Hand-over note, visit to the dealer group, for design

They want a six-string baritone electric guitar with a solid body, for players who tune from B to B. Today these players restring ordinary guitars and complain of slack strings. Volume: 1,500 a year.

- **Strings:** the dealers' own ball-end set, 0.36 to 1.73 mm. At this tuning on their 648 mm scale it pulls 580 N in all, and 129 N in the tightest string. Players want 620 to 780 N in all.
- **Range:** two full octaves on every string, with the top notes in reach.
- **Mass:** 4.0 kg at most, as it hangs from a strap for a whole evening.
- **String height at the octave:** 1.5 to 2.2 mm as delivered.
- **Tuning:** one turn of a button takes up 1.4 mm of string at most, and the pitch stays when the button is let go.
- **Dealer adjustments, with hand tools:** string height, true octave, and neck bow in either direction.
- **Case:** theirs leaves 85 mm from the highest control to the lowest point behind the headstock.
- **Spares they stock:** tuners for 10 mm holes; hum-cancelling pickups with a 69 x 37 mm base and height screws 78 mm apart. The cable has a 6.35 mm mono plug.
- **Sound:** a full voice and a thinner one, no battery, no hum when the strings are touched.
- **Look:** gloss black body, black metalwork.
- **Use:** stage and home, 5 to 40 °C, 30 to 80 % humidity, sweat.

Our cost must stay under 450 euros, complete and set up.

We have the usual guitar maker's woodworking, spraying and assembly shops and a small metal shop. Outside we can call on foundries, platers, sheet-metal and spring makers, plastics moulders, turning and gear shops, laser cutters, electronics dealers and timber merchants.

The designer's answer:

**How long the strings must be**

At a fixed pitch and gauge, pull grows with the square of the length. A 762 mm scale gives 580 x (762/648)² = 802 N, which is too stiff. 686 mm gives 650 N, near the slack end. I take 711 mm: 698 N in all and 155 N in the tightest string. Two octaves need 24 frets.

**A neck that bolts on**

A glued-in neck would have to be sprayed together with the body, and a fault in either would scrap both. The cost aim decides for a bolted neck: the body is painted and the neck varnished apart, and they meet at the end.

The heel sits in a pocket 17 mm deep with 0.1 mm of play each side. The pocket's end wall takes the string thrust. The strings run about 20 mm above the middle of that wall, so at 780 N they tilt the neck with 16 N m. If the two outer screws, 54 and 75 mm from the heel's end, carry this alone, each holds about 120 N. Four 4.5 x 40 wood screws bite 14.5 mm into the heel, through brass ferrules that spread their heads.

The body is 44 mm thick. That leaves about 8 mm between the rear cover and the tone control's switch, which hangs 28 mm below its mounting face. The wood is cherry. Hard maple would add about 0.12 kg per litre over some 3.8 litres, or 0.45 kg, and use up the mass margin. Opaque paint lets the blank be glued up from cheaper, narrow boards. The treble cutaway reaches down to the level of fret 24.

**Tilting the headstock**

The strings must press into the nut. A flat headstock needs guides that add friction, so I tilt it. At 17 degrees the guitar would stand 92 mm deep from selector tip to the lowest tuner button, too much for the case. At 10 degrees it stands 74 mm, and the tightest string still presses on the nut with 2 x 155 x sin 5° = 27 N.

Cut in one piece, this neck needs a blank 44 mm thick, with grain running out across the bend. I make neck and headstock from two maple blanks, 19 and 32 mm thick, and glue them on a 10 degree scarf under frets 2 to 5. The joint has about 2,700 mm², so 780 N shears it with 0.3 MPa.

All six tuners stand in one row, 22 mm apart, along the treble edge. Three a side would want a second, mirrored housing and its casting tool.

**Neck strength and bow**

The weakest section lies just behind the nut, where there is no fingerboard and a 10 mm wide key opening. Its second moment is about 5,600 mm⁴, and the strings run 13.7 mm above its centroid. At 780 N the stress is 780 x 13.7 x 7.8 / 5,600 = 15 MPa. Maple breaks at about 109 MPa; the headstock's 10 degree grain slope and years of load each take some four tenths, which leaves 39 MPa.

Strings bow the neck forward and dry air may bow it back, so a one-way rod isn't enough. A bought two-way truss rod lies in a channel 6.6 mm wide and 9.8 mm deep. Its key goes in behind the nut, under an ABS cover.

**Fingerboard and nut**

The fingerboard is rosewood, 6 mm thick at its crown, with a 350 mm radius. Barbed nickel silver frets are pressed into glued 0.6 mm slots. Three steel pins locate the board, and two of them also hold the scarf while its glue sets. The nut is moulded in PA6 with a round groove for each gauge, which saves filing by hand.

**Tuners that the string can't turn back**

A worm drives an 18-tooth wheel on the post. The thickest string, wound in the post's 4.7 mm waist, moves π x 6.43 / 18 = 1.1 mm per turn. A 14-tooth wheel would give 1.44 mm and miss the target. The worm's lead angle is atan(0.5 / 6) = 4.8 degrees, so it holds as long as friction stays above about 0.08.

At worst the thickest string is also the tightest. It acts 3.2 mm from the post's axis and the teeth 4.5 mm, so the worm takes 155 x 3.2 / 4.5 = 110 N. This presses its steel end on the floor of a blind bearing in the zinc housing. A brass collar shuts the worm in with 0.1 mm of end play.

The 10 mm hole limits the front bush to an M8 x 0.75 thread. A 5.4 mm bore leaves 0.84 mm of brass under the thread root, so the post steps down to 5.25 mm there. The string pulls 4.4 mm beyond the bush: 155 x 4.4 / 14.2 = 48 MPa in the steel post. A thumb screw pinches the string in the post's eye, so it needs few windings.

**Strings through the body**

Each ball end sits in a brass ferrule pressed into the back. The string rises through the body and the bridge plate, and bends over its own zinc saddle. Two set screws raise the saddle. A third screw draws it back against a spring to set the octave.

**Two voices without a battery**

Two bought hum-cancelling pickups, a three-way selector, and volume and tone controls do the job passively. Pulling the tone knob grounds the middle of each coil pair, which leaves one coil working: the thinner voice, though without hum cancelling. Black paint on the bridge would insulate the strings from earth, so the plated parts get black nickel, which conducts.

**Making 1,500 a year**

- Wood is routed. Inside corners stay round, and wire passages are straight so that they can be drilled in a jig.
- Tuner housings, buttons and saddles come to 9,000 each, enough for zinc die casting. They need draft, and the bearings and threads in housings and saddles are cut afterwards.
- Worms, posts, lock screws, collars, bushes, caps, ferrules and knobs are turned. Wheels are turned, broached and hobbed.
- The bridge plate is laser cut and bent, then drilled, so that the bend doesn't distort the holes.
- Pickups, controls, jack, frets, truss rod and standard screws are bought.

Complete bought tuners would save the tooling. I make them so that lock, bush and finish suit this neck; that choice still has to be costed.

**Order of assembly**

1. Pin and glue headstock and neck, lay in the truss rod, then add fingerboard, frets, dots and nut.
2. Press the string ferrules into the body. Fit earth wire, bridge, saddles, pickups and controls; solder; close the cover.
3. Screw on the neck.
4. Build each tuner from the post outward, cap last, and fit it. The lock screws follow, since their 12 mm heads don't pass the bushes.
5. Fit truss rod cover and strap buttons, string up and adjust.

**Check against the brief**

- String pull: met, 698 N.
- Two octaves: met, 24 frets, and the treble cutaway reaches the last one.
- Mass: met, 3.57 kg.
- String height: met, 1.7 mm, and up to 1.9 mm under the thickest string, which sits higher in its groove.
- Button turn: met, 1.1 mm, or 1.2 mm if the string strays onto the full stem. Holding pitch: to be tested with grease and vibration.
- Adjustments: met, each has its screw. True octave for all six strings: to be tested; I expect 2 to 6 mm of setback, and past 5 mm the saddle groove doesn't suit yet (see below).
- Case depth: met, 74 mm, or 76 mm with the tone knob left pulled out.
- Spares and plug: met. Tuner holes are 10 mm, pickup pockets take the 69 x 37 mm base and 78 mm screw spacing, and the jack takes the 6.35 mm plug.
- Two voices, no battery, earthed strings: met by the circuit; hum to be tested.
- Black finish: met for the body, tuner housings and buttons, bridge and knobs. Met too for the selector lever, the washers under the tuner buttons, the saddle springs and the jack bush: their usual bright or white finish would miss it, so they are ordered in black, at a price still to be asked. Missed for the frets and ball ends, which aren't black: black would wear off the frets, and the ball ends come with the dealers' own strings, so would they accept those two bright? The model that follows has both bright, and its release waits for the black orders and the dealers' answer. Climate and sweat: to be tested.
- Cost: not costed, so 450 euros isn't shown to hold; quotes, tooling and shop hours have to be summed before release. The bolted neck, glued-up body blank, single tuner hand and castings serve it.

Weak spots, which I accept unless marked open:

- The scarf is glued after carving, so both halves have feather edges that need care until then.
- The tuner housing has only about 0.8 mm of zinc beside each of its two M8 threads, at their mouths. Open: the tightening torque these walls stand must be tested.
- A length screw can be run right out of its saddle.
- Saddles travel 9 mm, but beyond about 5 mm the string climbs more steeply than the groove behind the crown, and bends again at the groove's end. Open, as two saddles are drawn at 6 mm: the groove must fall more steeply, or the string holes move back.
- The 18 mm jack hole takes the closed socket chosen, but not an open-frame one.

design.py (build123d, millimetres) builds the pieces and their assembly, and ends with product, the parts list, where each made piece names the folder of its shop programs. Its other words: bodies: what moves as one, the first standing still; joins: how the copies of a body hold; joints: a tree, each at 0 in the pose drawn; couples: gears, screws, belts and cables; followers: pushed along until they touch; springs: their two ends; cables: drawn only; order: each copy with the way it comes from, and how far; show: about six seconds of the product at work; stands: false if it is held, hung or bolted down; mounted: what a wall, door or bench holds; yearly: how many are made in a year; spec: the ratings, loads, sizes and flows of such a product; turn: leaves its place by turning. Part 1 of 2:

FILE: design.py
"""Six-string baritone electric guitar: solid body, bolt-on neck, fixed bridge, two humbuckers."""
from functools import cache
from math import acos, asin, atan, cos, degrees, pi, radians, sin, sqrt, tan

from build123d import *


# The large pieces share one frame: X toward the treble side, Y from the bridge line to the nut, Z out of the front.
SCALE, FRETS = 711, 24
GAUGES = [0.36, 0.46, 0.66, 1.12, 1.42, 1.73]  # 0.014 to 0.068 inch, treble first
STRING_PULL = 155  # newtons in the tightest string; the set pulls about 700
BRIDGE_X = [(2.5 - i) * 10.5 for i in range(6)]
NUT_X = [(2.5 - i) * 7 for i in range(6)]
FERRULE_Y = -14

# Body
BODY_T, BACK_R, FRONT_R = 44, 5, 3
BOUT_AT, BOUT_R = (84, -57), 75  # the round corner that carries the jack
OUTLINE = [(153, -6), (139, 34), (122, 68), (113.5, 106), (122, 138), (134, 171), (138, 201), (132.5, 229), (121, 239), (110, 231),
           (103, 211), (88, 188), (62, 178), (36, 189), (26, 213), (16, 236), (0, 251), (-15, 256), (-28, 250), (-41, 233), (-62, 223),
           (-85, 235), (-97, 259), (-101.5, 280), (-104.5, 297), (-112, 303), (-125, 294), (-137, 252), (-131, 202), (-118, 156),
           (-109, 111), (-119, 68), (-139, 26), (-152, -13), (-156, -50), (-143, -97), (-110, -124), (-63, -138), (0, -142), (63, -138), (108, -127)]
RELIEFS = [((-215, 96), 147, 26), ((66, 198), 39, 40)]  # belly and cutaway: centre, radius on the back, slope
CREASE_R = 15
POCKET_D, POCKET_PLAY, POCKET_OPEN = 17, 0.1, 194
NECK_SCREWS = [(16.5, 191.5), (-16.5, 191.5), (10, 222), (-14.5, 243)]
NECK_FERRULE_D, NECK_FERRULE_H, NECK_FERRULE_SINK = 14, 4.5, 5.5
FERRULE_D, FERRULE_LIP = 8, 0.9
FERRULE_L, FERRULE_FLOOR, FERRULE_GRIP, STRING_HOLE = 9, 5, 0.08, 3.5  # GRIP: interference before the shank is knurled
FERRULE_CUP, FERRULE_BORE, FERRULE_CONE = 5.5, 2.8, tan(radians(31))  # the cup ends in a 118 degree cone that leads the string in
BALL_D, BALL_W = 4, 3
BALL_SEAT = FERRULE_FLOOR + (FERRULE_CUP - BALL_W) / 2 * FERRULE_CONE
STRAP_AT, STRAP_H, STRAP_WAIST, STRAP_WAIST_R = [(-112, 303), (0, -142)], 10, [(5.5, 1), (6.2, 7.8)], 3.8
FELT_BORE, FELT_D, FELT_T = 4, 11, 1.5
COVER = [(59, 41.5, 6), (55.5, -42, 10), (38, -58, 22), (36.5, -101, 12), (77, -107, 70), (126, -76, 28), (116, -17, 200), (98, 31, 25)]  # x, y, radius
COVER_T, COVER_GAP, COVER_SCREWS = 2, 0.3, [(64, 34.5), (60.5, -40), (117.5, -61), (44, -92)]
CAVITY = [(68, 28, 8), (68, -42, 8), (47, -63, 10), (55, -97, 10), (88, -93, 20), (111, -78, 10), (112, -31, 30), (92, 25, 10)]
NECK_PILOT, PLATE_PILOT, COVER_PILOT = 15, 23, 11  # depths of pilot holes
TOP_T, PANEL_WASHER = 5, 0.5  # wood left under the controls
POTS, SELECTOR_AT, SELECTOR_SLOT = [(82, 8), (69, -76)], (94, -42), (3, 26)
SELECTOR_SCREWS = [(0, -20.65), (0, 20.65)]  # blade switch standard, 1 5/8 inch
PICKUP_Y, PICKUP_TOP, PICKUP_FOOT, PICKUP_FLOOR = [42, 140], 7, -12, -20
PICKUP_SCREWS = [(x, y) for y in PICKUP_Y for x in (39, -39)]  # humbucker standard, 78 apart
PASSAGES = [((12, 168, -11), (12, 58, -11), 10), ((24, 29, -8), (76, 19, -32), 8), ((20, -3, 3), (72, -3, -23), 5)]  # from, to, drill
JACK_ANGLE, JACK_HOLE, JACK_DEPTH, JACK_SCREW_ANGLE = -17, 18, 52, 12
JACK_PLATE, JACK_PLATE_T = (42, 25), 1.5

# Neck
NUT_W = 42
HEEL_Y, HEEL_W, HEEL_R = 168, 58, 6  # the end in the pocket
GLUE_Z, BOARD_T, BOARD_R = 2, 6, 350
SHAFT = [(267, 17.5), (713, 14)]  # y, depth behind the fingerboard
HEEL_SKEW, FLARE = 30, 30  # the shaft's section doubles within FLARE at either end
HEAD_Y, HEAD_EDGE, HEAD_T, HEAD_ANGLE = 718, 2, 14.5, 10
HEAD_TREBLE = [(21, -4), (22.5, 12), (29, 22.5), (36, 29), (36.5, 35)]  # on the headstock's face, from where it falls away
HEAD_BASS = [(-2.5, 167), (-9, 173), (-19, 172), (-32, 164), (-39, 150), (-37, 135), (-32, 119), (-35, 103), (-40, 84), (-36.5, 65), (-28, 45), (-22, 24), (-21, -4)]
SCARF_T = 32  # the headstock's blank, whose back is glued to the shaft's sloping end under frets 2 to 5
SCARF_Y = HEAD_Y - SCARF_T / sin(radians(HEAD_ANGLE))
PINS, PIN_D, PIN_L, PIN_UP = [(0, 183), (10, 558), (-10, 558)], 3, 12, 2.5  # they locate the fingerboard, and two of them the scarf
PIN_DEPTH = PIN_L - PIN_UP
PIN_TIGHT, PIN_SLIP = 2.95, 3.05  # driven into the neck; headstock and fingerboard slip over them
ROD_Y, ROD_W, ROD_D, ROD_BLOCK = (195, 695), 6.6, 9.8, 6.35  # channel for a 1/4 x 3/8 inch two-way truss rod
ROD_MOUTH = (10, 750)  # wide enough for the key to swing 60 degrees
ROD_COVER = [(-14, -2.8, 2), (14, -2.8, 2), (11, 28, 40), (0, 49, 4), (-11, 28, 40)]  # it starts at the nut
ROD_COVER_SCREWS = [(9.5, 5), (-9.5, 5), (0, 39)]
FRET_Y = [SCALE / 2 ** (n / 12) for n in range(FRETS + 1)]  # 0 is the nut
FRET_W, FRET_H, TANG_H = 2.7, 1.2, 1.5  # jumbo fret wire
SLOT_W, SLOT_D = 0.6, 1.8  # the standard saw cut for its tang, following the board's radius
TANG_W = SLOT_W + 0.04  # its barbs, 0.94 across, bite 0.17 into each wall; only their roots are drawn
DOT_Y = [(FRET_Y[n] + FRET_Y[n - 1]) / 2 + off for n in (3, 5, 7, 9, 12, 15, 17, 19, 21, 24) for off in ((0,) if n % 12 else (-2.2, 2.2))]
DOT_D, DOT_L = 2, 3
NUT_T, NUT_CLEAR, NUT_PLAY, ACTION = 4, 0.3, 0.1, 1.7  # PLAY: of a string in its slot

# Tuner: the post is the z axis, z = 0 the back of the headstock, and the button lies toward -x
TUNER_FIRST, TUNER_PITCH, TUNER_ROW, TUNER_HOLE = (23, 42.5), 22, 16.5, 10
BUTTON_TURN = [-50, 75, 0, -35, -20, 0]
MODULE, TEETH, BACKLASH, WHEEL_W, SQUARE = 0.5, 18, 0.1, 4, 4
WORM_D, WORM_SHAFT, WORM_FLATS, POST_D, RUN = 7, 4, 3.2, 6, 0.06  # RUN: play, taken off the shaft
LEAD = pi * MODULE
LEAD_ANGLE = degrees(atan(MODULE / (WORM_D - 2 * MODULE)))
WORM_Y, WORM_Z = (WORM_D - 2 * MODULE + TEETH * MODULE) / 2, 5.8
WORM_END, WORM_START, WORM_SHOULDER, COLLAR_SEAT, WORM_NECK, WORM_TIP = -4.3, -2.2, 3.5, 8, 15, 21.5  # along the worm, toward the button
WORM_ROOT, WORM_CHAMFER, WORM_LEAD_IN, END_PLAY = WORM_D - 4.5 * MODULE, 0.5, (0.3, 0.8), 0.1  # LEAD_IN clears the blind bearing's unreamed end
COLLAR_D, COLLAR_TIP, COLLAR_AF = 9, 6.8, 8
COLLAR_THREAD, COLLAR_PITCH, COLLAR_RELIEF, COLLAR_MOUTH = 8, 0.75, (7, 1.2), 4.6  # MOUTH clears the radius at the worm's shoulder
COLLAR_L, COLLAR_H = COLLAR_SEAT - WORM_SHOULDER - END_PLAY, WORM_NECK - COLLAR_SEAT
WORM_BORE, WORM_FLOOR, COLLAR_TAP = COLLAR_THREAD - COLLAR_PITCH, WORM_START - 0.2, COLLAR_L + 0.6
GROOVE_TIP = LEAD / 2 - 2.5 * MODULE * tan(radians(20))
WHEEL_Z = WORM_Z - WHEEL_W / 2
HOUSING_R, HOUSING_H, CHAMBER_D, SPIGOT_L, EAR_AT, EAR_T = 7.5, 11.2, 10.6, 11, (7.6, 10), 2
CAP_D, CAP_H, CAP_RIM, CAP_L, CAP_ROOM = 12.2, 1.5, 0.4, 1.8, 0.7
BUSH_THREAD, BUSH_PITCH, BUSH_L, BUSH_AF, BUSH_HEAD, BUSH_WASHER = 8, 0.75, 13, 10, 2.5, 1.6
BUSH_BORE, BUSH_PLAY = 5.4, 0.15  # the bore leaves over 0.8 of wall under the thread's root
STEM_D, STEM_Z, STEM_CONE = BUSH_BORE - BUSH_PLAY, -1.5, 0.5  # past its journal in the housing, the post steps down to run in the bush
POST_END, POST_EYE, EYE_D, WAIST_D, WAIST_L = -30, -23, 2.2, 4.7, 5
LOCK_DEPTH, LOCK_THREAD = 8, 7.2  # the hole ends inside the eye, whose floor backs the string
LOCK_HEAD, LOCK_L, LOCK_DOG = (12, 3), 9, (2, 1.5)  # diameters and lengths
POST_STUB, STUB_D, STUB_DEPTH = WHEEL_Z + WHEEL_W - 0.2, 5.2, 6.6
WAIST_SAG = (STEM_D - WAIST_D) / 2
WAIST_R = (WAIST_L**2 / 4 + WAIST_SAG**2) / (2 * WAIST_SAG)
BUTTON = [(0, 9, 6.2), (3.5, 16.5, 6.8), (6.5, 17.5, 7), (10, 16.5, 6.8), (13, 11, 6.2)]  # along, wide, thick
BUTTON_SOCKET, BUTTON_SEAT, WAVE_T, NYLON_T = 6, 11, 0.5, 0.8
BUTTON_Z = WORM_NECK + WAVE_T + NYLON_T
WORM_FLATS_Z = BUTTON_Z - 0.3

# Bridge
PLATE_W, PLATE_T, PLATE_FRONT, PLATE_BACK, FLANGE_H, PLATE_BEND, PLATE_CORNER = 72, 2.5, 9, -36.5, 14, 2.5, 3
PLATE_SCREWS = [(x, -24) for x in (-21, 0, 21)]
SETBACK, SADDLE_TRAVEL = [2, 4, 6, 2, 4, 6], 9  # both from the bridge line
SADDLE_W, SADDLE_H, SADDLE_FRONT, SADDLE_BACK, SADDLE_WINDOW = 10.2, 6.5, 4, -20, (-14.5, -3)
SADDLE_SCREW_Z, SADDLE_FEET = 3, [(2.9, 1), (-2.9, 1)]
SADDLE_GROOVE, SADDLE_CROWN, PLATE_CHAMFER = 0.8, 2, 0.75  # depth of the V, radius along the string; chamfer of the string holes
SADDLE_SCREW = Pos(0, SADDLE_BACK, SADDLE_SCREW_Z) * Rot(90, 0, 0)
SPRING_D, SPRING_WIRE = 4.4, 0.4
SADDLE_SPRINGS = [SADDLE_BACK - back - PLATE_BACK - PLATE_T for back in SETBACK[:3]]
PICKUP_SPRING, PICKUP_WIRE = PICKUP_FOOT - PICKUP_FLOOR, 0.5

# Knob
KNOB_D, KNOB_H, KNOB_EDGE, KNOB_BORE, KNOB_RECESS, KNOB_Z = 19, 17, 3, 13, 3.5, 1.5
KNOB_SCREW = Pos(KNOB_D / 2, 0, 8) * Rot(0, 90, 0)

ON = (Align.CENTER, Align.CENTER, Align.MIN)
UNDER = (Align.CENTER, Align.CENTER, Align.MAX)
FLIP = Rot(0, 180, 0)


def half_width(y):
    return (NUT_W + (HEEL_W - NUT_W) * (SCALE - y) / (SCALE - HEEL_Y)) / 2


def board_z(x):
    return GLUE_Z + BOARD_T - BOARD_R + sqrt(BOARD_R**2 - x**2)


def nut_z(x):
    """Underside of a string at the nut."""
    return board_z(x) + FRET_H + NUT_CLEAR


def saddle_z(x):
    """Underside of the saddle that gives ACTION at the twelfth fret."""
    return board_z(x) + FRET_H + 2 * ACTION - NUT_CLEAR + SADDLE_GROOVE - SADDLE_H


def rounded(corners):
    """A face from corners (x, y, radius)."""
    with BuildSketch(mode=Mode.PRIVATE) as face:
        Polygon(*[c[:2] for c in corners], align=None)
        for x, y, r in corners:
            fillet(face.vertices().sort_by_distance((x, y))[0], r)
    return face.sketch


def turned(*profile):
    """A solid of revolution about z from points (r, z)."""
    with BuildPart(mode=Mode.PRIVATE) as part:
        with BuildSketch(Plane.XZ):
            Polygon(*profile, align=None)
        revolve(axis=Axis.Z)
    return part.part


def drill(places, d, depth):
    """Drills each place along its -z, with the drill's point beyond depth."""
    bit = turned((0, 0), (0, -depth - 0.3 * d), (d / 2, -depth), (d / 2, 0))
    with Locations(*places):
        add(bit, mode=Mode.SUBTRACT)


@cache
def body_outline():
    with BuildLine(mode=Mode.PRIVATE) as line:
        bout = CenterArc(BOUT_AT, BOUT_R, -50, 50)
        Spline(bout @ 1, *OUTLINE, bout @ 0, tangents=(bout % 1, bout % 0), tangent_scalars=(1, 1))
    return line.wire()


def on_edge(point):
    """A place on the body's edge, with z pointing outward."""
    spot = body_outline().closest_points(Vector(point))[0]
    out = body_outline().tangent_at(spot).cross(Vector(0, 0, 1))
    return Location(Plane(spot - Vector(0, 0, BODY_T / 2), x_dir=(0, 0, -1), z_dir=out))


BACK = [Pos(x, y, -BODY_T) * FLIP for x, y in NECK_SCREWS]
FERRULES = [Pos(x, FERRULE_Y, -BODY_T) * FLIP for x in BRIDGE_X]
STRAPS = [on_edge(point) for point in STRAP_AT]
JACK, *JACK_SCREWS = [Pos(*BOUT_AT, -BODY_T / 2) * Rot(0, 0, JACK_ANGLE + k * JACK_SCREW_ANGLE) * Pos(BOUT_R, 0) * Rot(0, 90, 0) for k in (0, 1, -1)]
HEAD = Pos(0, HEAD_Y, GLUE_Z) * Rot(-HEAD_ANGLE, 0, 0)
BOARD_SEAT = Plane(Rot(HEAD_ANGLE, 0, 0))  # the fingerboard's glue face, in the headstock's frame
TUNERS = [HEAD * Pos(*TUNER_FIRST, -HEAD_T) * Rot(0, 0, TUNER_ROW) * Pos(0, i * TUNER_PITCH) * FLIP for i in range(6)]
WORM_AXIS = Pos(0, WORM_Y, WORM_Z) * Rot(0, -90, 0)
PIN_HOLES = [Pos(*p, GLUE_Z) for p in PINS]
DOTS = [Pos(-half_width(y), y, GLUE_Z + 2.4) * Rot(0, -90, 0) for y in DOT_Y]

# Holes that are drilled in a jig: places, diameter, depth
BODY_JIG = [([JACK], JACK_HOLE, JACK_DEPTH), (JACK_SCREWS, 2, 9), (STRAPS, 2.5, 20), ([Pos(*p, PICKUP_FLOOR) for p in PICKUP_SCREWS], 2, 16),
            *[([Location(Plane(a, z_dir=Vector(a) - Vector(b)))], d, (Vector(a) - Vector(b)).length) for a, b, d in PASSAGES]]
EAR_PILOTS = ([t * Pos(*EAR_AT) for t in TUNERS], 1.5, 8.5)
ROD_COVER_PILOTS = ([HEAD * Pos(*p) for p in ROD_COVER_SCREWS], 1.5, 6)


def neck_plan(top=SCALE, play=0):
    with BuildSketch(mode=Mode.PRIVATE) as plan:
        Polygon(*[(side * (half_width(y) + play), y) for side, y in ((-1, HEEL_Y), (1, HEEL_Y), (1, top), (-1, top))], align=None)
        fillet(plan.vertices().group_by(Axis.Y)[0], HEEL_R)
    return plan.sketch


def neck_pocket():
    with BuildSketch(mode=Mode.PRIVATE) as pocket:
        add(neck_plan(270, POCKET_PLAY))
        with Locations((0, POCKET_OPEN)):  # the treble wall ends before it gets thin
            Rectangle(50, 270 - POCKET_OPEN, align=Align.MIN)
    return pocket.sketch


def pickup_pockets():
    with BuildSketch(mode=Mode.PRIVATE) as pockets:
        with Locations(*[(0, y) for y in PICKUP_Y]):
            RectangleRounded(73, 40, 6)
            RectangleRounded(92, 18, 6)
    return pockets.sketch


def cover_recess():
    return offset(rounded(COVER), COVER_GAP, mode=Mode.PRIVATE)


@cache
def body_form():
    """The carved body without its pockets and holes."""
    with BuildPart(mode=Mode.PRIVATE) as form:
        extrude(Face(body_outline()), BODY_T, dir=(0, 0, -1))
        for centre, r, slope in RELIEFS:
            run = 1 / tan(radians(slope))
            with Locations(Pos(*centre, -BODY_T - 2) * Rot(0, 0, 120)):
                Cone(r + 2 * run, r - 28 * run, 30, align=ON, mode=Mode.SUBTRACT)
        back = form.faces().sort_by(Axis.Z)[0]
        fillet([e for e in back.edges().filter_by(GeomType.CIRCLE) if abs(e.radius - BOUT_R) > 1], CREASE_R)
        walls = [f for f in form.faces() if abs(f.normal_at().Z) < 0.001]
        fillet([e for f in walls for e in f.edges() if e.bounding_box().max.Z < -1], BACK_R)
        fillet(form.faces().sort_by(Axis.Z)[-1].edges(), FRONT_R)
    return form.part


def make_body():
    with BuildPart() as body:
        add(body_form())
        extrude(neck_pocket(), POCKET_D, dir=(0, 0, -1), mode=Mode.SUBTRACT)
        extrude(pickup_pockets(), -PICKUP_FLOOR, dir=(0, 0, -1), mode=Mode.SUBTRACT)
        extrude(Pos(Z=-BODY_T) * cover_recess(), COVER_T, dir=(0, 0, 1), mode=Mode.SUBTRACT)
        extrude(Pos(Z=-BODY_T) * rounded(CAVITY), BODY_T - TOP_T, dir=(0, 0, 1), mode=Mode.SUBTRACT)
        with BuildSketch():
            with Locations(SELECTOR_AT):
                SlotOverall(SELECTOR_SLOT[1], SELECTOR_SLOT[0], rotation=90)
                with Locations(*SELECTOR_SCREWS):
                    Circle(1.7)
            with Locations(*POTS):
                Circle(4.1)
        extrude(amount=-TOP_T, mode=Mode.SUBTRACT)
        with Locations(*BACK):
            CounterBoreHole(2.5, NECK_FERRULE_D / 2, NECK_FERRULE_SINK, BODY_T - POCKET_D + 1)
        with Locations(*FERRULES):
            CounterBoreHole(STRING_HOLE / 2, FERRULE_D / 2, FERRULE_L, BODY_T + 1)  # the ferrule bears on the floor
        drill([Pos(*p) for p in PLATE_SCREWS], 2.5, PLATE_PILOT)
        drill([Pos(*p, COVER_T - BODY_T) * FLIP for p in COVER_SCREWS], 1.7, COVER_PILOT)
        for places, d, depth in BODY_JIG:
            drill([place * Pos(Z=4) for place in places], d, depth + 4)
    return body.part


def head_outline():
    """The headstock with its tongue, seen square to its face."""
    with BuildSketch(mode=Mode.PRIVATE) as plan:
        with BuildLine():
            row = (-sin(radians(TUNER_ROW)), cos(radians(TUNER_ROW)))
            treble = Spline(HEAD_TREBLE, tangents=((0, 1), row), tangent_scalars=(1, 1))
            bass = Spline(HEAD_BASS, tangents=(row, (0, -1)), tangent_scalars=(1, 1))
            Line(treble @ 1, bass @ 0)
            edge = [(half_width(y), (y - HEAD_Y) * cos(radians(HEAD_ANGLE))) for y in (SCALE, SCARF_Y - 2)]
            Polyline(bass @ 1, *[(-x, y) for x, y in edge], *edge[::-1], treble @ 0)
        make_face()
    return plan.sketch


def neck_section(y, depth, skew, past=0):
    """The C profile as a whole ellipse, swelling as it runs past the shaft's end."""
    swell = 1 + (past / FLARE) ** 2
    wide = (half_width(y) + 0.6) / cos(radians(skew))
    return Pos(0, y + past, GLUE_Z) * Rot(0, 0, -skew) * Plane.XZ.location * Face(Wire([Edge.make_ellipse(wide * swell, depth * swell)]))


@cache
def neck_carve():
    """The back of the neck, from the heel's flare to the headstock's."""
    with BuildPart(mode=Mode.PRIVATE) as carve:
        heel = [neck_section(*SHAFT[0], HEEL_SKEW, -past) for past in range(0, 29, 7)]
        head = [neck_section(*SHAFT[1], 0, past) for past in range(0, 45, 11)]
        for sections in (heel, [heel[0], head[0]], head):
            loft(sections)
        extrude(heel[-1], 120, dir=(0, -1, 0))
        extrude(head[-1], 140, dir=Plane(HEAD).y_dir)
    return carve.part


def neck_form():
    """The carved shaft before its scarf is cut."""
    with BuildPart(mode=Mode.PRIVATE) as form:
        extrude(Pos(Z=GLUE_Z) * neck_plan(), GLUE_Z + POCKET_D, dir=(0, 0, -1))
        add(neck_carve(), mode=Mode.INTERSECT)
    return form.part


def head_form():
    """The carved headstock in the frame of its face, so that the grain runs along it."""
    with BuildPart(mode=Mode.PRIVATE) as form:
        extrude(head_outline(), SCARF_T, dir=(0, 0, -1))
        with Locations((0, 2, -HEAD_T)):
            Box(100, 200, SCARF_T, align=(Align.CENTER, Align.MIN, Align.MAX), mode=Mode.SUBTRACT)
        split(bisect_by=BOARD_SEAT, keep=Keep.BOTTOM)
        add(HEAD.inverse() * neck_carve(), mode=Mode.INTERSECT)
        fillet(form.faces().filter_by(Plane.XY).sort_by(Axis.Z)[1].edges(), HEAD_EDGE)
    return form.part


def rod_channel():
    with BuildSketch(mode=Mode.PRIVATE) as channel:
        for y0, y1, w in ((*ROD_Y, ROD_W), (ROD_Y[1] + ROD_MOUTH[0] / 2, ROD_MOUTH[1] - ROD_MOUTH[0] / 2, ROD_MOUTH[0])):
            with Locations((0, (y0 + y1) / 2)):
                SlotCenterToCenter(y1 - y0, w, rotation=90)
    return channel.sketch


# The trade glues the scarf before carving; here both halves are carved first, then pinned, glued, sanded flush and varnished
def make_neck():
    with BuildPart() as neck:
        add(neck_form())
        split(bisect_by=Plane(HEAD).offset(-SCARF_T), keep=Keep.BOTTOM)
        extrude(Pos(Z=GLUE_Z) * rod_channel(), ROD_D, dir=(0, 0, -1), mode=Mode.SUBTRACT)
        drill([Pos(*p, -POCKET_D) * FLIP for p in NECK_SCREWS], 3.2, NECK_PILOT)
        drill(PIN_HOLES, PIN_TIGHT, PIN_DEPTH)
    return neck.part

def make_headstock():
    with BuildPart() as head:
        add(head_form())
        extrude(HEAD.inverse() * Pos(Z=GLUE_Z + 1) * rod_channel(), ROD_D + 1, dir=-BOARD_SEAT.z_dir, mode=Mode.SUBTRACT)
        for places, d, depth in ((TUNERS, TUNER_HOLE, HEAD_T + 1), EAR_PILOTS, ROD_COVER_PILOTS, (PIN_HOLES[1:], PIN_SLIP, PIN_DEPTH)):
            drill([HEAD.inverse() * place * Pos(Z=1) for place in places], d, depth + 1)
    return head.part


BOARD_AXIS = Axis((0, 0, GLUE_Z + BOARD_T - BOARD_R), (0, 1, 0))
BOARD_EDGE = Plane.YZ.location * Pos(0, GLUE_Z + BOARD_T)


def over_board(section):
    """A section (y, height above the board) swept across the board's radius."""
    return revolve((BOARD_EDGE * section).rotate(BOARD_AXIS, -6), BOARD_AXIS, 12, mode=Mode.PRIVATE)


def make_fingerboard():
    with BuildPart() as board:
        extrude(Pos(Z=GLUE_Z) * neck_plan(), BOARD_T + 1, dir=(0, 0, 1))
        with BuildSketch(mode=Mode.PRIVATE) as waste:
            Rectangle(SCALE + 5, 5, align=Align.MIN)
        add(over_board(waste.sketch), mode=Mode.SUBTRACT)
        with BuildSketch(mode=Mode.PRIVATE) as slots, Locations(*[(y, 0) for y in FRET_Y[1:]]):
            Rectangle(SLOT_W, 2 * SLOT_D)
        add(over_board(slots.sketch), mode=Mode.SUBTRACT)
        drill([dot * Pos(Z=1) for dot in DOTS], DOT_D, DOT_L + 1)
        drill([pin * FLIP for pin in PIN_HOLES], PIN_SLIP, PIN_UP + 0.2)
    return board.part


def make_fret(n):
    end = half_width(FRET_Y[n]) - 0.1
    with BuildPart() as fret:
        with BuildSketch(mode=Mode.PRIVATE) as section:
            with BuildLine():
                crown = ThreePointArc((FRET_W / 2, 0), (0, FRET_H), (-FRET_W / 2, 0))
                Line(crown @ 1, crown @ 0)
            make_face()
            Rectangle(TANG_W, TANG_H, align=(Align.CENTER, Align.MAX))
        add(over_board(section.sketch))
        with BuildSketch(Plane.XZ.shift_origin((0, 0, board_z(end)))):  # the ends are filed to 35 degrees
            Polygon((-end, -3), (end, -3), (end, 0.1), (end - 2.1, 3.1), (2.1 - end, 3.1), (-end, 0.1), align=None)
        extrude(amount=FRET_W, both=True, mode=Mode.INTERSECT)
    return fret.part


def make_side_dot():
    with BuildPart() as dot:
        Cylinder(DOT_D / 2 - 0.05, DOT_L, align=UNDER)
    return dot.part


def make_nut():
    with BuildPart() as nut:
        with BuildSketch(Plane.XY.offset(GLUE_Z)):
            Rectangle(NUT_W, NUT_T, align=(Align.CENTER, Align.MIN))
        extrude(amount=10, taper=0.6)
        with BuildSketch(mode=Mode.PRIVATE) as waste:  # the top falls toward the headstock
            Polygon((-1, 2.5), (NUT_T + 1, 1.4), (NUT_T + 1, 8), (-1, 8), align=None)
        add(over_board(waste.sketch), mode=Mode.SUBTRACT)
        for x, gauge in zip(NUT_X, GAUGES):
            r = (gauge + NUT_PLAY) / 2
            with BuildSketch(Plane(Pos(x, 0, nut_z(x) + r) * Rot(90 - HEAD_ANGLE, 0, 0))):  # a round floor to the string's gauge, with open flanks
                with BuildLine():
                    floor = CenterArc((0, 0), r, 200, 140)
                    Polyline(floor @ 1, floor @ 1 + (floor % 1) * 3, floor @ 0 - (floor % 0) * 3, floor @ 0)
                make_face()
            extrude(amount=2 * NUT_T, both=True, mode=Mode.SUBTRACT)
    return nut.part


def make_rod_cover():
    with BuildPart() as cover:
        extrude(rounded(ROD_COVER), COVER_T, dir=(0, 0, 1))
        with Locations(*ROD_COVER_SCREWS):
            Hole(1.25, COVER_T)
    return cover.part


def make_control_cover():
    with BuildPart() as cover:
        extrude(rounded(COVER), COVER_T, dir=(0, 0, 1))
        with Locations(*[Pos(*p) * FLIP for p in COVER_SCREWS]):
            CounterSinkHole(1.4, 2.5, COVER_T + 1, 90)
    return cover.part


def housing_form():
    """The tuner housing's outside."""
    with BuildPart(mode=Mode.PRIVATE) as form:
        for z, inset in ((0, 0), (HOUSING_H, 0.2)):  # 1 degree of draft
            r, top = HOUSING_R - inset, WORM_Y + 5 - inset
            with BuildSketch(Plane.XY.offset(z)) as plan:
                with BuildLine():
                    arc = CenterArc((0, 0), r, 176, 198)
                    Polyline(arc @ 1, *[(arc @ k) + (arc % k) * (top - (arc @ k).Y) / (arc % k).Y for k in (1, 0)], arc @ 0)
                make_face()
                fillet(plan.vertices().group_by(Axis.Y)[-1], 2 - inset)
        loft()
        fillet(form.edges().group_by(Axis.Z)[-1], 1.2)
        with BuildSketch(Plane.YZ):  # the barrel round the worm
            Polygon((WORM_Y - 0.5, WORM_Z + 0.4), (WORM_Y + 7, WORM_Z + 0.4), (WORM_Y + 7, HOUSING_H + 1), (WORM_Y - 0.5, HOUSING_H + 1), align=None)
            with Locations((WORM_Y - 0.5, WORM_Z - 0.1)):
                Circle(5.6, mode=Mode.SUBTRACT)
        extrude(amount=10, both=True, mode=Mode.SUBTRACT)
        with BuildSketch():
            with Locations(EAR_AT):
                Circle(2.6)
            Polygon((0, 0), (7.2, -1.6), (EAR_AT[0] + 2.5, EAR_AT[1] - 0.6), (EAR_AT[0], EAR_AT[1] + 2.5), (0, WORM_Y + 4.8), align=None)
        extrude(amount=EAR_T)
        with Locations(WORM_AXIS * Pos(Z=COLLAR_SEAT)):
            Cone(4.85, 4.75, 4, align=UNDER)
        Cone(TUNER_HOLE / 2 - 0.2, TUNER_HOLE / 2 - 0.05, SPIGOT_L, align=UNDER)
    return form.part


def make_tuner_housing():
    with BuildPart() as housing:
        add(housing_form())
        add(turned((0, -SPIGOT_L), (4, -SPIGOT_L), (4, -1.8), (3.625, -1.8), (3.625, -0.5), (POST_D / 2, -0.5), (POST_D / 2, WHEEL_Z - 0.1),
                   (CHAMBER_D / 2, WHEEL_Z - 0.1), (CHAMBER_D / 2, HOUSING_H), (0, HOUSING_H)), mode=Mode.SUBTRACT)  # M8x0.75, post bearing, gear chamber
        with Locations(WORM_AXIS * Pos(Z=COLLAR_SEAT)):  # the string presses the worm's end on the floor of this blind bearing
            CounterBoreHole(WORM_SHAFT / 2, WORM_BORE / 2, COLLAR_SEAT - WORM_FLOOR, COLLAR_SEAT - WORM_END)
            Cylinder(COLLAR_THREAD / 2, COLLAR_TAP, align=UNDER, mode=Mode.SUBTRACT)  # M8x0.75
        with Locations(EAR_AT):
            Hole(1.2, EAR_T)
    return housing.part


def make_worm_collar():
    """The worm's outer bearing, which shuts it in the housing."""
    r, (relief, wide) = COLLAR_THREAD / 2, COLLAR_RELIEF
    with BuildPart() as collar:
        add(turned((0, -COLLAR_L), (r - 0.5, -COLLAR_L), (r, 0.5 - COLLAR_L), (r, -wide), (relief / 2, -wide), (relief / 2, 0), (COLLAR_D / 2, 0),
                   (COLLAR_TIP / 2, COLLAR_H), (0, COLLAR_H)))
        with Locations(*[(side * (COLLAR_AF / 2 + 1), 0) for side in (1, -1)]):
            Box(2, COLLAR_D, COLLAR_H, align=ON, mode=Mode.SUBTRACT)
        with Locations(Pos(Z=-COLLAR_L) * FLIP):
            CounterSinkHole(WORM_SHAFT / 2, COLLAR_MOUTH / 2, COLLAR_L + COLLAR_H, 90)
    return collar.part


def make_tuner_cap():
    r = CHAMBER_D / 2 + 0.025  # press fit
    with BuildPart() as cap:
        with BuildSketch(Plane.XZ):
            with BuildLine():
                rim = Polyline((0, CAP_ROOM - CAP_L), (3, CAP_ROOM - CAP_L), (3, -CAP_L), (r - 0.2, -CAP_L), (r, 0.4 - CAP_L), (r, 0), (CAP_D / 2, 0), (CAP_D / 2, CAP_RIM))
                dome = TangentArc((0, CAP_H), rim @ 1, tangent=(1, 0))
                Line(dome @ 0, rim @ 0)
            make_face()
        revolve(axis=Axis.Z)
    return cap.part


def make_worm():
    crest, shaft, root = (WORM_D - RUN) / 2, (WORM_SHAFT - RUN) / 2, WORM_ROOT / 2
    with BuildPart() as worm:
        add(turned((0, WORM_END), (shaft - WORM_LEAD_IN[0], WORM_END), (shaft, WORM_END + WORM_LEAD_IN[1]), (shaft, WORM_START),
                   (crest - WORM_CHAMFER, WORM_START), (crest, WORM_START + WORM_CHAMFER), (crest, WORM_SHOULDER - WORM_CHAMFER), (crest - WORM_CHAMFER, WORM_SHOULDER),
                   (shaft, WORM_SHOULDER), (shaft, WORM_TIP), (0, WORM_TIP)))
        mouth = GROOVE_TIP / 2 + 1.3 * tan(radians(20))
        with BuildSketch(Plane.XZ, mode=Mode.PRIVATE) as groove:
            Polygon((root, -GROOVE_TIP / 2), (root + 1.3, -mouth), (root + 1.3, mouth), (root, GROOVE_TIP / 2), align=None)
        one_turn = sweep(groove.sketch, Edge.make_helix(LEAD, LEAD, root), is_frenet=True, mode=Mode.PRIVATE)
        for k in range(5):
            add(Pos(Z=(k - 2.2) * LEAD) * Rot(0, 0, -162) * one_turn, mode=Mode.SUBTRACT)
        with Locations(*[(side * (WORM_FLATS / 2 + 1), 0, WORM_FLATS_Z) for side in (1, -1)]):
            Box(2, WORM_SHAFT, 10, align=ON, mode=Mode.SUBTRACT)
        drill([Pos(Z=WORM_TIP)], 1.6, 7.5)
        drill([Pos(Z=WORM_TIP)], 2, 6)  # M2
    return worm.part


def make_wheel():
    pitch = TEETH * MODULE / 2
    base, tip, root = pitch * cos(radians(20)), pitch + MODULE, pitch - 1.25 * MODULE
    involute = lambda r: tan(acos(base / r)) - acos(base / r)
    half = lambda r: degrees((LEAD / 2 - BACKLASH) / (2 * pitch) + involute(pitch) - involute(max(r, base)) + max(base - r, 0) / 12)
    flank = lambda side, turn: [Vector(r, 0).rotate(Axis.Z, turn + side * half(r)) for r in (root, base, pitch, (pitch + tip) / 2, tip)]
    twist = degrees(WHEEL_W * tan(radians(LEAD_ANGLE)) / pitch)
    with BuildPart() as wheel:
        with BuildSketch(mode=Mode.PRIVATE) as teeth:
            with BuildLine():
                for k in range(TEETH):
                    rise, fall, following = (flank(side, (k + step) * 360 / TEETH - twist / 2) for side, step in ((-1, 0), (1, 0), (-1, 1)))
                    Spline(rise), Line(rise[-1], fall[-1]), Spline(fall), Line(fall[0], following[0])
            make_face()
        add(Solid.extrude_linear_with_rotation(teeth.face(), (0, 0, 0), (0, 0, WHEEL_W), twist))
        Box(SQUARE, SQUARE, 3 * WHEEL_W, mode=Mode.SUBTRACT)
    return wheel.part


def make_post():
    r, journal = STEM_D / 2, (POST_D - RUN) / 2
    with BuildPart() as post:
        with BuildSketch(Plane.XZ):
            with BuildLine():
                waist = RadiusArc((r, POST_EYE - WAIST_L / 2), (r, POST_EYE + WAIST_L / 2), WAIST_R)
                Polyline(waist @ 1, (r, STEM_Z - STEM_CONE), (journal, STEM_Z), (journal, WHEEL_Z), (STUB_D / 2, WHEEL_Z), (STUB_D / 2, POST_STUB),
                         (0, POST_STUB), (0, POST_END), (r - 0.4, POST_END), (r, POST_END + 0.4), waist @ 0)
            make_face()
        revolve(axis=Axis.Z)
        with BuildSketch(Plane.XY.offset(WHEEL_Z)):
            Circle(POST_D)
            Rectangle(SQUARE - RUN, SQUARE - RUN, mode=Mode.SUBTRACT)
        extrude(amount=WHEEL_W, mode=Mode.SUBTRACT)
        with Locations(Pos(Z=POST_EYE) * Rot(90, 0, 0)):
            Hole(EYE_D / 2)
        with Locations(Pos(Z=POST_END) * FLIP):
            CounterBoreHole(1.25, 1.5, LOCK_THREAD, LOCK_DEPTH)  # M3
        drill([Pos(Z=POST_STUB)], 2.05, STUB_DEPTH + 1.5)
        drill([Pos(Z=POST_STUB)], 2.5, STUB_DEPTH)  # M2.5
    return post.part


def make_lock_screw():
    """A thumb screw whose dog point pinches the string in the post's eye."""
    r, high, dog = LOCK_HEAD[0] / 2, LOCK_HEAD[1], LOCK_DOG[0] / 2  # the head's knurl is not drawn
    return turned((0, -LOCK_L), (dog, -LOCK_L), (dog, LOCK_DOG[1] - LOCK_L), (1.5, LOCK_DOG[1] + 0.5 - LOCK_L), (1.5, 0),
                  (r - 0.3, 0), (r, 0.3), (r, high - 0.3), (r - 0.3, high), (0, high))


def make_tuner_button():
    with BuildPart() as button:
        for z, wide, thick in BUTTON:
            with BuildSketch(Plane.XY.offset(z)):
                Ellipse(wide / 2, thick / 2, rotation=90)
        loft(ruled=True)
        with BuildSketch():
            Circle(WORM_SHAFT / 2 + 0.07)
            Rectangle(WORM_FLATS + 0.16, 2 * WORM_SHAFT, mode=Mode.INTERSECT)
        extrude(amount=BUTTON_SOCKET, taper=0.7, mode=Mode.SUBTRACT)
        add(turned((0, BUTTON_SOCKET), (1.1, BUTTON_SOCKET), (1.3, BUTTON_SEAT), (2.1, BUTTON_SEAT), (2.25, BUTTON[-1][0]), (0, BUTTON[-1][0])), mode=Mode.SUBTRACT)
    return button.part


def make_tuner_bush():
    with BuildPart() as bush:
        with BuildSketch():
            RegularPolygon(BUSH_AF / 2, 6, major_radius=False)
        extrude(amount=BUSH_HEAD)
        Cylinder(BUSH_THREAD / 2, BUSH_L, align=UNDER)
        Hole(BUSH_BORE / 2)
    return bush.part


def make_bridge_plate():
    with BuildPart() as plate:
        with BuildSketch(Plane.YZ) as side:
            Polygon((PLATE_BACK, 0), (PLATE_FRONT, 0), (PLATE_FRONT, PLATE_T), (PLATE_BACK + PLATE_T, PLATE_T), (PLATE_BACK + PLATE_T, FLANGE_H), (PLATE_BACK, FLANGE_H), align=None)
            fillet(side.vertices().sort_by_distance((PLATE_BACK, 0))[0], PLATE_BEND + PLATE_T)
            fillet(side.vertices().sort_by_distance((PLATE_BACK + PLATE_T, PLATE_T))[0], PLATE_BEND)
        extrude(amount=PLATE_W / 2, both=True)
        fillet(plate.edges().filter_by(Axis.Z).group_by(Axis.Y)[-1] + plate.edges().filter_by(Axis.Y).group_by(Axis.Z)[-1], PLATE_CORNER)
        with Locations(*[(x, y, PLATE_T) for x, y in PLATE_SCREWS]):
            CounterSinkHole(2, 3.5, PLATE_T + 1, 90)
        with Locations(*[(x, FERRULE_Y, PLATE_T) for x in BRIDGE_X]):
            CounterSinkHole(STRING_HOLE / 2, STRING_HOLE / 2 + PLATE_CHAMFER, PLATE_T + 1, 90)
        drill(LENGTH_SCREWS, 3.4, PLATE_T)
    return plate.part


SADDLES = [Pos(x, -back, saddle_z(x)) for x, back in zip(BRIDGE_X, SETBACK)]
LENGTH_SCREWS = [Pos(x, PLATE_BACK, saddle_z(x) + SADDLE_SCREW_Z) * Rot(90, 0, 0) for x in BRIDGE_X]


def saddle_form():
    """The saddle as cast. The string breaks over it at y = 0."""
    with BuildPart(mode=Mode.PRIVATE) as form:
        with BuildSketch():
            with Locations((0, (SADDLE_FRONT + SADDLE_BACK) / 2)):
                RectangleRounded(SADDLE_W, SADDLE_FRONT - SADDLE_BACK, 1)
        extrude(amount=SADDLE_H, taper=1.2)
        with BuildSketch():
            with Locations((0, sum(SADDLE_WINDOW) / 2)):
                RectangleRounded(3.6, SADDLE_WINDOW[1] - SADDLE_WINDOW[0], 1)
        extrude(amount=SADDLE_H, taper=-2.3, mode=Mode.SUBTRACT)
        with BuildLine(Plane.YZ, mode=Mode.PRIVATE) as floor:  # a V that centres any gauge, over a round crown
            crown = CenterArc((0, SADDLE_H - SADDLE_GROOVE - SADDLE_CROWN), SADDLE_CROWN, 80, 70)
            Line(crown @ 0 - (crown % 0) * 5, crown @ 0)
            Line(crown @ 1, crown @ 1 + (crown % 1) * 5)
        path = floor.wire()
        with BuildSketch(Plane(path @ 0, x_dir=(1, 0, 0), z_dir=path % 0)):
            Polygon((0, 0), (1, 1), (1.1, 3), (-1.1, 3), (-1, 1), align=None)
        sweep(path=path, mode=Mode.SUBTRACT)
    return form.part


def make_saddle():
    with BuildPart() as saddle:
        add(saddle_form())
        with Locations(*SADDLE_FEET):
            Hole(1.25)  # M2.5
        drill([SADDLE_SCREW], 3, 7)  # M3
    return saddle.part


def make_spring(length, wire=SPRING_WIRE):
    return make_washer(SPRING_D - 2 * wire, SPRING_D, length)


def make_neck_ferrule():
    r = NECK_FERRULE_D / 2 - 0.1
    return turned((2.5, 0), (r, 0), (r, NECK_FERRULE_H - 0.6), (r - 0.6, NECK_FERRULE_H), (5, NECK_FERRULE_H), (2.5, NECK_FERRULE_H - 2.5))


def make_string_ferrule():
    r, cup, bore = (FERRULE_D + FERRULE_GRIP) / 2, FERRULE_CUP / 2, FERRULE_BORE / 2
    return turned((bore, -FERRULE_L), (r - 0.3, -FERRULE_L), (r, 0.8 - FERRULE_L), (r, 0), (4.6, 0), (4.6, FERRULE_LIP - 0.4), (4.2, FERRULE_LIP), (3.2, FERRULE_LIP),
                  (cup, FERRULE_LIP - 0.45), (cup, -FERRULE_FLOOR), (bore, -FERRULE_FLOOR - (cup - bore) * FERRULE_CONE))


def make_strap_button():
    with BuildPart() as button:
        with BuildSketch(Plane.XZ):
            with BuildLine():
                waist = RadiusArc(*STRAP_WAIST, STRAP_WAIST_R)
                Polyline(waist @ 1, (6.2, 8.8), (5, STRAP_H), (3.7, STRAP_H), (1.9, STRAP_H - 1.8), (1.9, 0), (5.5, 0), waist @ 0)
            make_face()
        revolve(axis=Axis.Z)
    return button.part


def make_felt_washer():
    return make_washer(FELT_BORE, FELT_D, FELT_T)


def make_knob():
    with BuildPart() as knob:
        Cylinder(KNOB_D / 2, KNOB_H, align=ON)  # its knurl is not drawn
        fillet(knob.edges().sort_by(Axis.Z)[-1], KNOB_EDGE)
        Cylinder(7.5, KNOB_RECESS, align=ON, mode=Mode.SUBTRACT)  # clears the nut
        drill([FLIP], 6, KNOB_BORE)
        drill([KNOB_SCREW], 4, 8)  # M4
    return knob.part


def make_jack_plate():
    with BuildPart() as plate:
        with Locations(Pos(Z=-BOUT_R) * Rot(0, 90, 0)):
            Cylinder(BOUT_R + JACK_PLATE_T, 30)
            Cylinder(BOUT_R, 30, mode=Mode.SUBTRACT)
        with BuildSketch():
            Ellipse(JACK_PLATE[0] / 2, JACK_PLATE[1] / 2, rotation=90)
            Circle(4.6, mode=Mode.SUBTRACT)
        extrude(amount=10, both=True, mode=Mode.INTERSECT)
        drill([JACK.inverse() * place * Pos(Z=2) for place in JACK_SCREWS], 3.2, 3)
    return plate.part

# Bought parts
def make_washer(bore, outside, t):
    with BuildPart() as washer:
        Cylinder(outside / 2, t, align=ON)
        Hole(bore / 2)
    return washer.part


def make_screw(d, length, head=None):
    """A cross-recessed pan head screw with head (diameter, height), or else a countersunk wood screw."""
    with BuildPart() as screw:
        if head:
            add(turned((0, -length), (0.38 * d, -length), (d / 2, 0.12 * d - length), (d / 2, 0), (head[0] / 2, 0), (head[0] / 2, head[1]), (0, head[1])))
            fillet(screw.edges().sort_by(Axis.Z)[-1], 0.55 * head[1])
        else:
            add(turned((0, -length), (0.05 * d, -length), (d / 2, 1.2 * d - length), (d / 2, -d / 2), (d, 0), (0, 0)))
        with BuildSketch(Plane.XY.offset(head[1] if head else 0)):
            Rectangle(d, d / 4)
            Rectangle(d / 4, d)
        extrude(amount=-0.35 * d, mode=Mode.SUBTRACT)
    return screw.part


def make_set_screw(d, length):
    with BuildPart() as screw:
        add(turned((0, -length), (0.38 * d, -length), (d / 2, 0.12 * d - length), (d / 2, 0), (0, 0)))
        with BuildSketch():
            RegularPolygon(d / 4, 6, major_radius=False)
        extrude(amount=-d / 2, mode=Mode.SUBTRACT)
    return screw.part


def make_pin():
    r = PIN_D / 2
    return turned((0, 0), (r - 0.3, 0), (r, 0.3), (r, PIN_L - 0.3), (r - 0.3, PIN_L), (0, PIN_L))


def make_panel_nut(d):
    with BuildPart() as nut:
        with BuildSketch():
            RegularPolygon(d / 2 + 1.5, 6, major_radius=False)
            Circle(d / 2, mode=Mode.SUBTRACT)
        extrude(amount=2)
    return nut.part


ROD_AXIS = Pos(0, ROD_Y[0], GLUE_Z - ROD_D + ROD_BLOCK / 2) * Rot(-90, 0, 0)  # z along the rod, y toward the back
ROD_L = ROD_Y[1] - ROD_Y[0]


def make_truss_bar():
    with BuildPart() as bar:
        with Locations((0, -4.75, 0)):
            Box(ROD_BLOCK, 3.2, ROD_L, align=ON)
        with Locations((0, 0, 0), (0, 0, ROD_L - 12)):
            Box(ROD_BLOCK, ROD_BLOCK, 12, align=ON)
        Hole(2.4)
    return bar.part


def make_truss_rod():
    with BuildPart() as rod:
        add(turned((0, 0), (2.37, 0), (2.37, ROD_L + 2), (3.15, ROD_L + 2), (3.15, ROD_L + 21), (0, ROD_L + 21)))
        with BuildSketch(Plane.XY.offset(ROD_L + 21)):
            RegularPolygon(1.8, 6, major_radius=False)  # 9/64 inch key
        extrude(amount=-8, mode=Mode.SUBTRACT)
    return rod.part


PICKUP_LUGS = {"hot": (16, -14, -8), "tap": (16, -10, -8), "return": (16, -6, -8)}


def make_pickup():
    with BuildPart() as pickup:
        with BuildSketch(Plane.XY.offset(PICKUP_TOP)):
            with Locations((0, 9), (0, -9)):
                SlotOverall(68, 17.6)
        extrude(amount=-11)
        with BuildSketch(Plane.XY.offset(PICKUP_TOP)):
            with GridLocations(10, 18, 6, 2):
                Circle(2.4)
        extrude(amount=0.5)
        with BuildSketch(Plane.XY.offset(PICKUP_TOP - 11)):
            RectangleRounded(69, 37, 5)
        extrude(amount=-1)
        with BuildSketch(Plane.XZ):
            Polygon((33.5, PICKUP_FOOT), (43, PICKUP_FOOT), (43, PICKUP_FOOT + 1), (34.5, PICKUP_FOOT + 1), (34.5, PICKUP_TOP - 12), (33.5, PICKUP_TOP - 12), align=None)
            mirror(about=Plane.YZ)
        extrude(amount=6, both=True)
        with Locations(*[(x, 0) for x, _ in PICKUP_SCREWS[:2]]):
            Hole(1.6)
        with Locations(*PICKUP_LUGS.values()):
            Box(0.6, 2, 3, align=ON)
    return pickup.part


POT_LUGS = {"low": (-5, -14, -5), "wiper": (0, -14, -5), "high": (5, -14, -5)}  # lugs 1, 2, 3: turned clockwise, the wiper runs to "high"
SWITCH_LUGS = {"earth": (0, -14, -27), "tap 1": (-3, -10, -14), "tap 2": (3, -10, -14), "common 1": (-3, -10, -20), "common 2": (3, -10, -20)}


def make_pot(push_pull=False):
    with BuildPart() as pot:
        Cylinder(8.5, 10, align=UNDER)
        Cylinder(4, 9, align=ON)  # M8x0.75
        if push_pull:
            Box(14, 13, 28, align=UNDER)
        with Locations(*POT_LUGS.values(), *SWITCH_LUGS.values() if push_pull else ()):
            Box(2.5, 8.5, 0.6, align=(Align.CENTER, Align.MIN, Align.CENTER))
        drill([Pos(Z=9)], 6, 14)
    return pot.part


def make_pot_shaft():
    with BuildPart() as shaft:
        with Locations((0, 0, -5)):
            Cylinder(2.98, 23.5, align=ON)
    return shaft.part


def make_capacitor():
    return turned((0, 0), (0.4, 0), (0.4, 5), (2.5, 5), (2.5, 16.4), (0.4, 16.4), (0.4, 21.4), (0, 21.4))


SELECTOR_PIVOT, SELECTOR_SWING = -9, 30
SELECTOR_LUGS = {"neck": (0, 10, -31), "common": (0, 0, -31), "bridge": (0, -10, -31)}


def make_selector():
    with BuildPart() as frame:
        Box(11, 48, 3, align=UNDER)
        Box(11, 34, 26, align=UNDER)
        Box(1.7, 22, 15, align=UNDER, mode=Mode.SUBTRACT)
        with Locations(Pos(Z=SELECTOR_PIVOT) * Rot(0, 90, 0)):
            Hole(1.5)
        with Locations(*SELECTOR_SCREWS):
            Hole(1.5)  # M3
        with Locations(*SELECTOR_LUGS.values()):
            Box(0.6, 2.5, 5, align=ON)
    return frame.part


def make_selector_lever():
    with BuildPart() as lever:
        Cylinder(1.47, 11, rotation=(0, 90, 0))
        with Locations((0, 0, -3)):
            Box(1.5, 4, 30, align=ON)
    return lever.part


def make_selector_tip():
    with BuildPart() as tip:
        Cone(3.2, 4.2, 13, align=ON)
        fillet(tip.edges().sort_by(Axis.Z)[-1], 3)
        Box(1.46, 3.96, 7, align=ON, mode=Mode.SUBTRACT)
    return tip.part


JACK_LUGS = {"tip": (0, 4, -31), "sleeve": (0, -4, -31)}


def make_jack():
    with BuildPart() as jack:
        add(turned((0, -26), (7.5, -26), (7.5, -2), (6, -2), (6, 0), (4.5, 0), (4.5, 5), (3.2, 5), (3.2, -25), (0, -25)))  # 6.35 mm mono plug, M9x0.75
        with Locations(*JACK_LUGS.values()):
            Box(2.5, 0.6, 5, align=ON)
    return jack.part


def make_ball_end():
    with BuildPart() as ball, Locations(Pos(Z=BALL_D / 2) * Rot(90, 0, 0)):
        Cylinder(BALL_D / 2, BALL_W)
        Hole(1)
    return ball.part


# Places, with the guitar upright and its back toward -y
G = Location(Plane((0, 0, 142 + FELT_T + STRAP_H), x_dir=(-1, 0, 0), z_dir=(0, 1, 0)))
tuners = [G * t for t in TUNERS]
worm_axes = [t * WORM_AXIS for t in tuners]
worms = [w * Rot(0, 0, turn) for w, turn in zip(worm_axes, BUTTON_TURN)]
posts = [t * Rot(0, 0, 90 - turn / TEETH) for t, turn in zip(tuners, BUTTON_TURN)]
bushes = [t * Pos(Z=-HEAD_T) * FLIP for t in tuners]
saddles = [G * s for s in SADDLES]
length_screws = [G * s for s in LENGTH_SCREWS]
spring_seats = [s * Pos(Z=-PLATE_T) * FLIP for s in length_screws]
ferrules = [G * f for f in FERRULES]
straps = [G * s for s in STRAPS]
pickups = [G * Pos(0, y) for y in PICKUP_Y]
panel = [G * Pos(*p) * Rot(0, 0, turn) for p, turn in zip(POTS, (0, 180))]
pots = [p * Pos(Z=-TOP_T - PANEL_WASHER) for p in panel]
knobs = [p * Pos(Z=KNOB_Z) for p in panel]
selector = G * Pos(*SELECTOR_AT, -TOP_T)
lever = selector * Pos(Z=SELECTOR_PIVOT)
jack = G * JACK * Pos(Z=-0.8)
frets = [G * Pos(0, FRET_Y[n]) for n in range(FRETS + 1)]

if __name__ == "__main__":
    housing, cap, worm, collar, wheel, post = make_tuner_housing(), make_tuner_cap(), make_worm(), make_worm_collar(), make_wheel(), make_post()
    button, bush, saddle, dot, knob = make_tuner_button(), make_tuner_bush(), make_saddle(), make_side_dot(), make_knob()
    neck_ferrule, string_ferrule, strap_button, pickup = make_neck_ferrule(), make_string_ferrule(), make_strap_button(), make_pickup()
    assembly = Compound(children=[
        G * make_body(),  # Body-1
        G * make_neck(),  # Neck-1
        G * HEAD * make_headstock(),  # Headstock-1
        *[G * place * Pos(Z=-PIN_DEPTH) * make_pin() for place in PIN_HOLES],  # Locating pin
        G * make_fingerboard(),  # Fingerboard-1
        G * Pos(0, SCALE) * make_nut(),  # Nut-1
        *[G * place * dot for place in DOTS],  # Side dot
        frets[1] * make_fret(1),  # Fret 1-1
        frets[2] * make_fret(2),  # Fret 2-1
        frets[3] * make_fret(3),  # Fret 3-1
        frets[4] * make_fret(4),  # Fret 4-1
        frets[5] * make_fret(5),  # Fret 5-1
        frets[6] * make_fret(6),  # Fret 6-1
        frets[7] * make_fret(7),  # Fret 7-1
        frets[8] * make_fret(8),  # Fret 8-1
        frets[9] * make_fret(9),  # Fret 9-1
        frets[10] * make_fret(10),  # Fret 10-1
        frets[11] * make_fret(11),  # Fret 11-1
        frets[12] * make_fret(12),  # Fret 12-1
        frets[13] * make_fret(13),  # Fret 13-1
        frets[14] * make_fret(14),  # Fret 14-1
        frets[15] * make_fret(15),  # Fret 15-1
        frets[16] * make_fret(16),  # Fret 16-1
        frets[17] * make_fret(17),  # Fret 17-1
        frets[18] * make_fret(18),  # Fret 18-1
        frets[19] * make_fret(19),  # Fret 19-1
        frets[20] * make_fret(20),  # Fret 20-1
        frets[21] * make_fret(21),  # Fret 21-1
        frets[22] * make_fret(22),  # Fret 22-1
        frets[23] * make_fret(23),  # Fret 23-1
        frets[24] * make_fret(24),  # Fret 24-1
        G * ROD_AXIS * make_truss_bar(),  # Truss bar-1
        G * ROD_AXIS * make_truss_rod(),  # Truss rod-1
        G * HEAD * make_rod_cover(),  # Rod cover-1
        *[G * HEAD * Pos(*p, COVER_T) * make_screw(2.2, 6.5, (4.2, 1.8)) for p in ROD_COVER_SCREWS],  # Rod cover screw
        *[t * housing for t in tuners],  # Tuner housing
        *[t * Pos(Z=HOUSING_H) * cap for t in tuners],  # Tuner cap
        *[t * Pos(*EAR_AT, EAR_T) * make_screw(2.2, 9.5, (4.2, 1.8)) for t in tuners],  # Tuner screw
        *[b * make_washer(8.4, 16, BUSH_WASHER) for b in bushes],  # Bush washer
        *[b * Pos(Z=BUSH_WASHER) * bush for b in bushes],  # Tuner bush
        *[w * worm for w in worms],  # Worm
        *[w * Pos(Z=COLLAR_SEAT) * collar for w in worm_axes],  # Worm collar
        *[w * Pos(Z=WORM_NECK) * make_washer(4.1, 7, WAVE_T) for w in worm_axes],  # Wave washer
        *[w * Pos(Z=BUTTON_Z - NYLON_T) * make_washer(4.1, 7, NYLON_T) for w in worm_axes],  # Nylon washer
        *[w * Pos(Z=BUTTON_Z) * button for w in worms],  # Tuner button
        *[w * Pos(Z=BUTTON_Z + BUTTON_SEAT) * make_screw(2, 10, (4, 1.6)) for w in worms],  # Button screw
        *[p * post for p in posts],  # Post
        *[p * Pos(Z=WHEEL_Z) * wheel for p in posts],  # Wheel
        *[p * Pos(Z=WHEEL_Z + WHEEL_W) * make_screw(2.5, 6, (5, 2.1)) for p in posts],  # Wheel screw
        *[p * Pos(Z=POST_EYE + EYE_D / 2 - gauge - LOCK_L) * FLIP * make_lock_screw() for p, gauge in zip(posts, GAUGES)],  # Lock screw
        *[G * b * Pos(Z=-NECK_FERRULE_SINK) * neck_ferrule for b in BACK],  # Neck ferrule
        *[G * b * Pos(Z=NECK_FERRULE_H - NECK_FERRULE_SINK - 0.5) * make_screw(4.5, 40) for b in BACK],  # Neck screw
        *[f * string_ferrule for f in ferrules],  # String ferrule
        *[f * Pos(Z=-BALL_SEAT) * make_ball_end() for f in ferrules],  # Ball end
        G * make_bridge_plate(),  # Bridge plate-1
        *[G * Pos(*p, PLATE_T) * make_screw(3.5, 25) for p in PLATE_SCREWS],  # Bridge screw
        *[s * saddle for s in saddles],  # Saddle
        *[G * Pos(x + dx, dy - back, PLATE_T + 8) * make_set_screw(2.5, 8) for x, back in zip(BRIDGE_X, SETBACK) for dx, dy in SADDLE_FEET],  # Height screw
        *[s * make_screw(3, 20, (5.6, 2.4)) for s in length_screws],  # Length screw
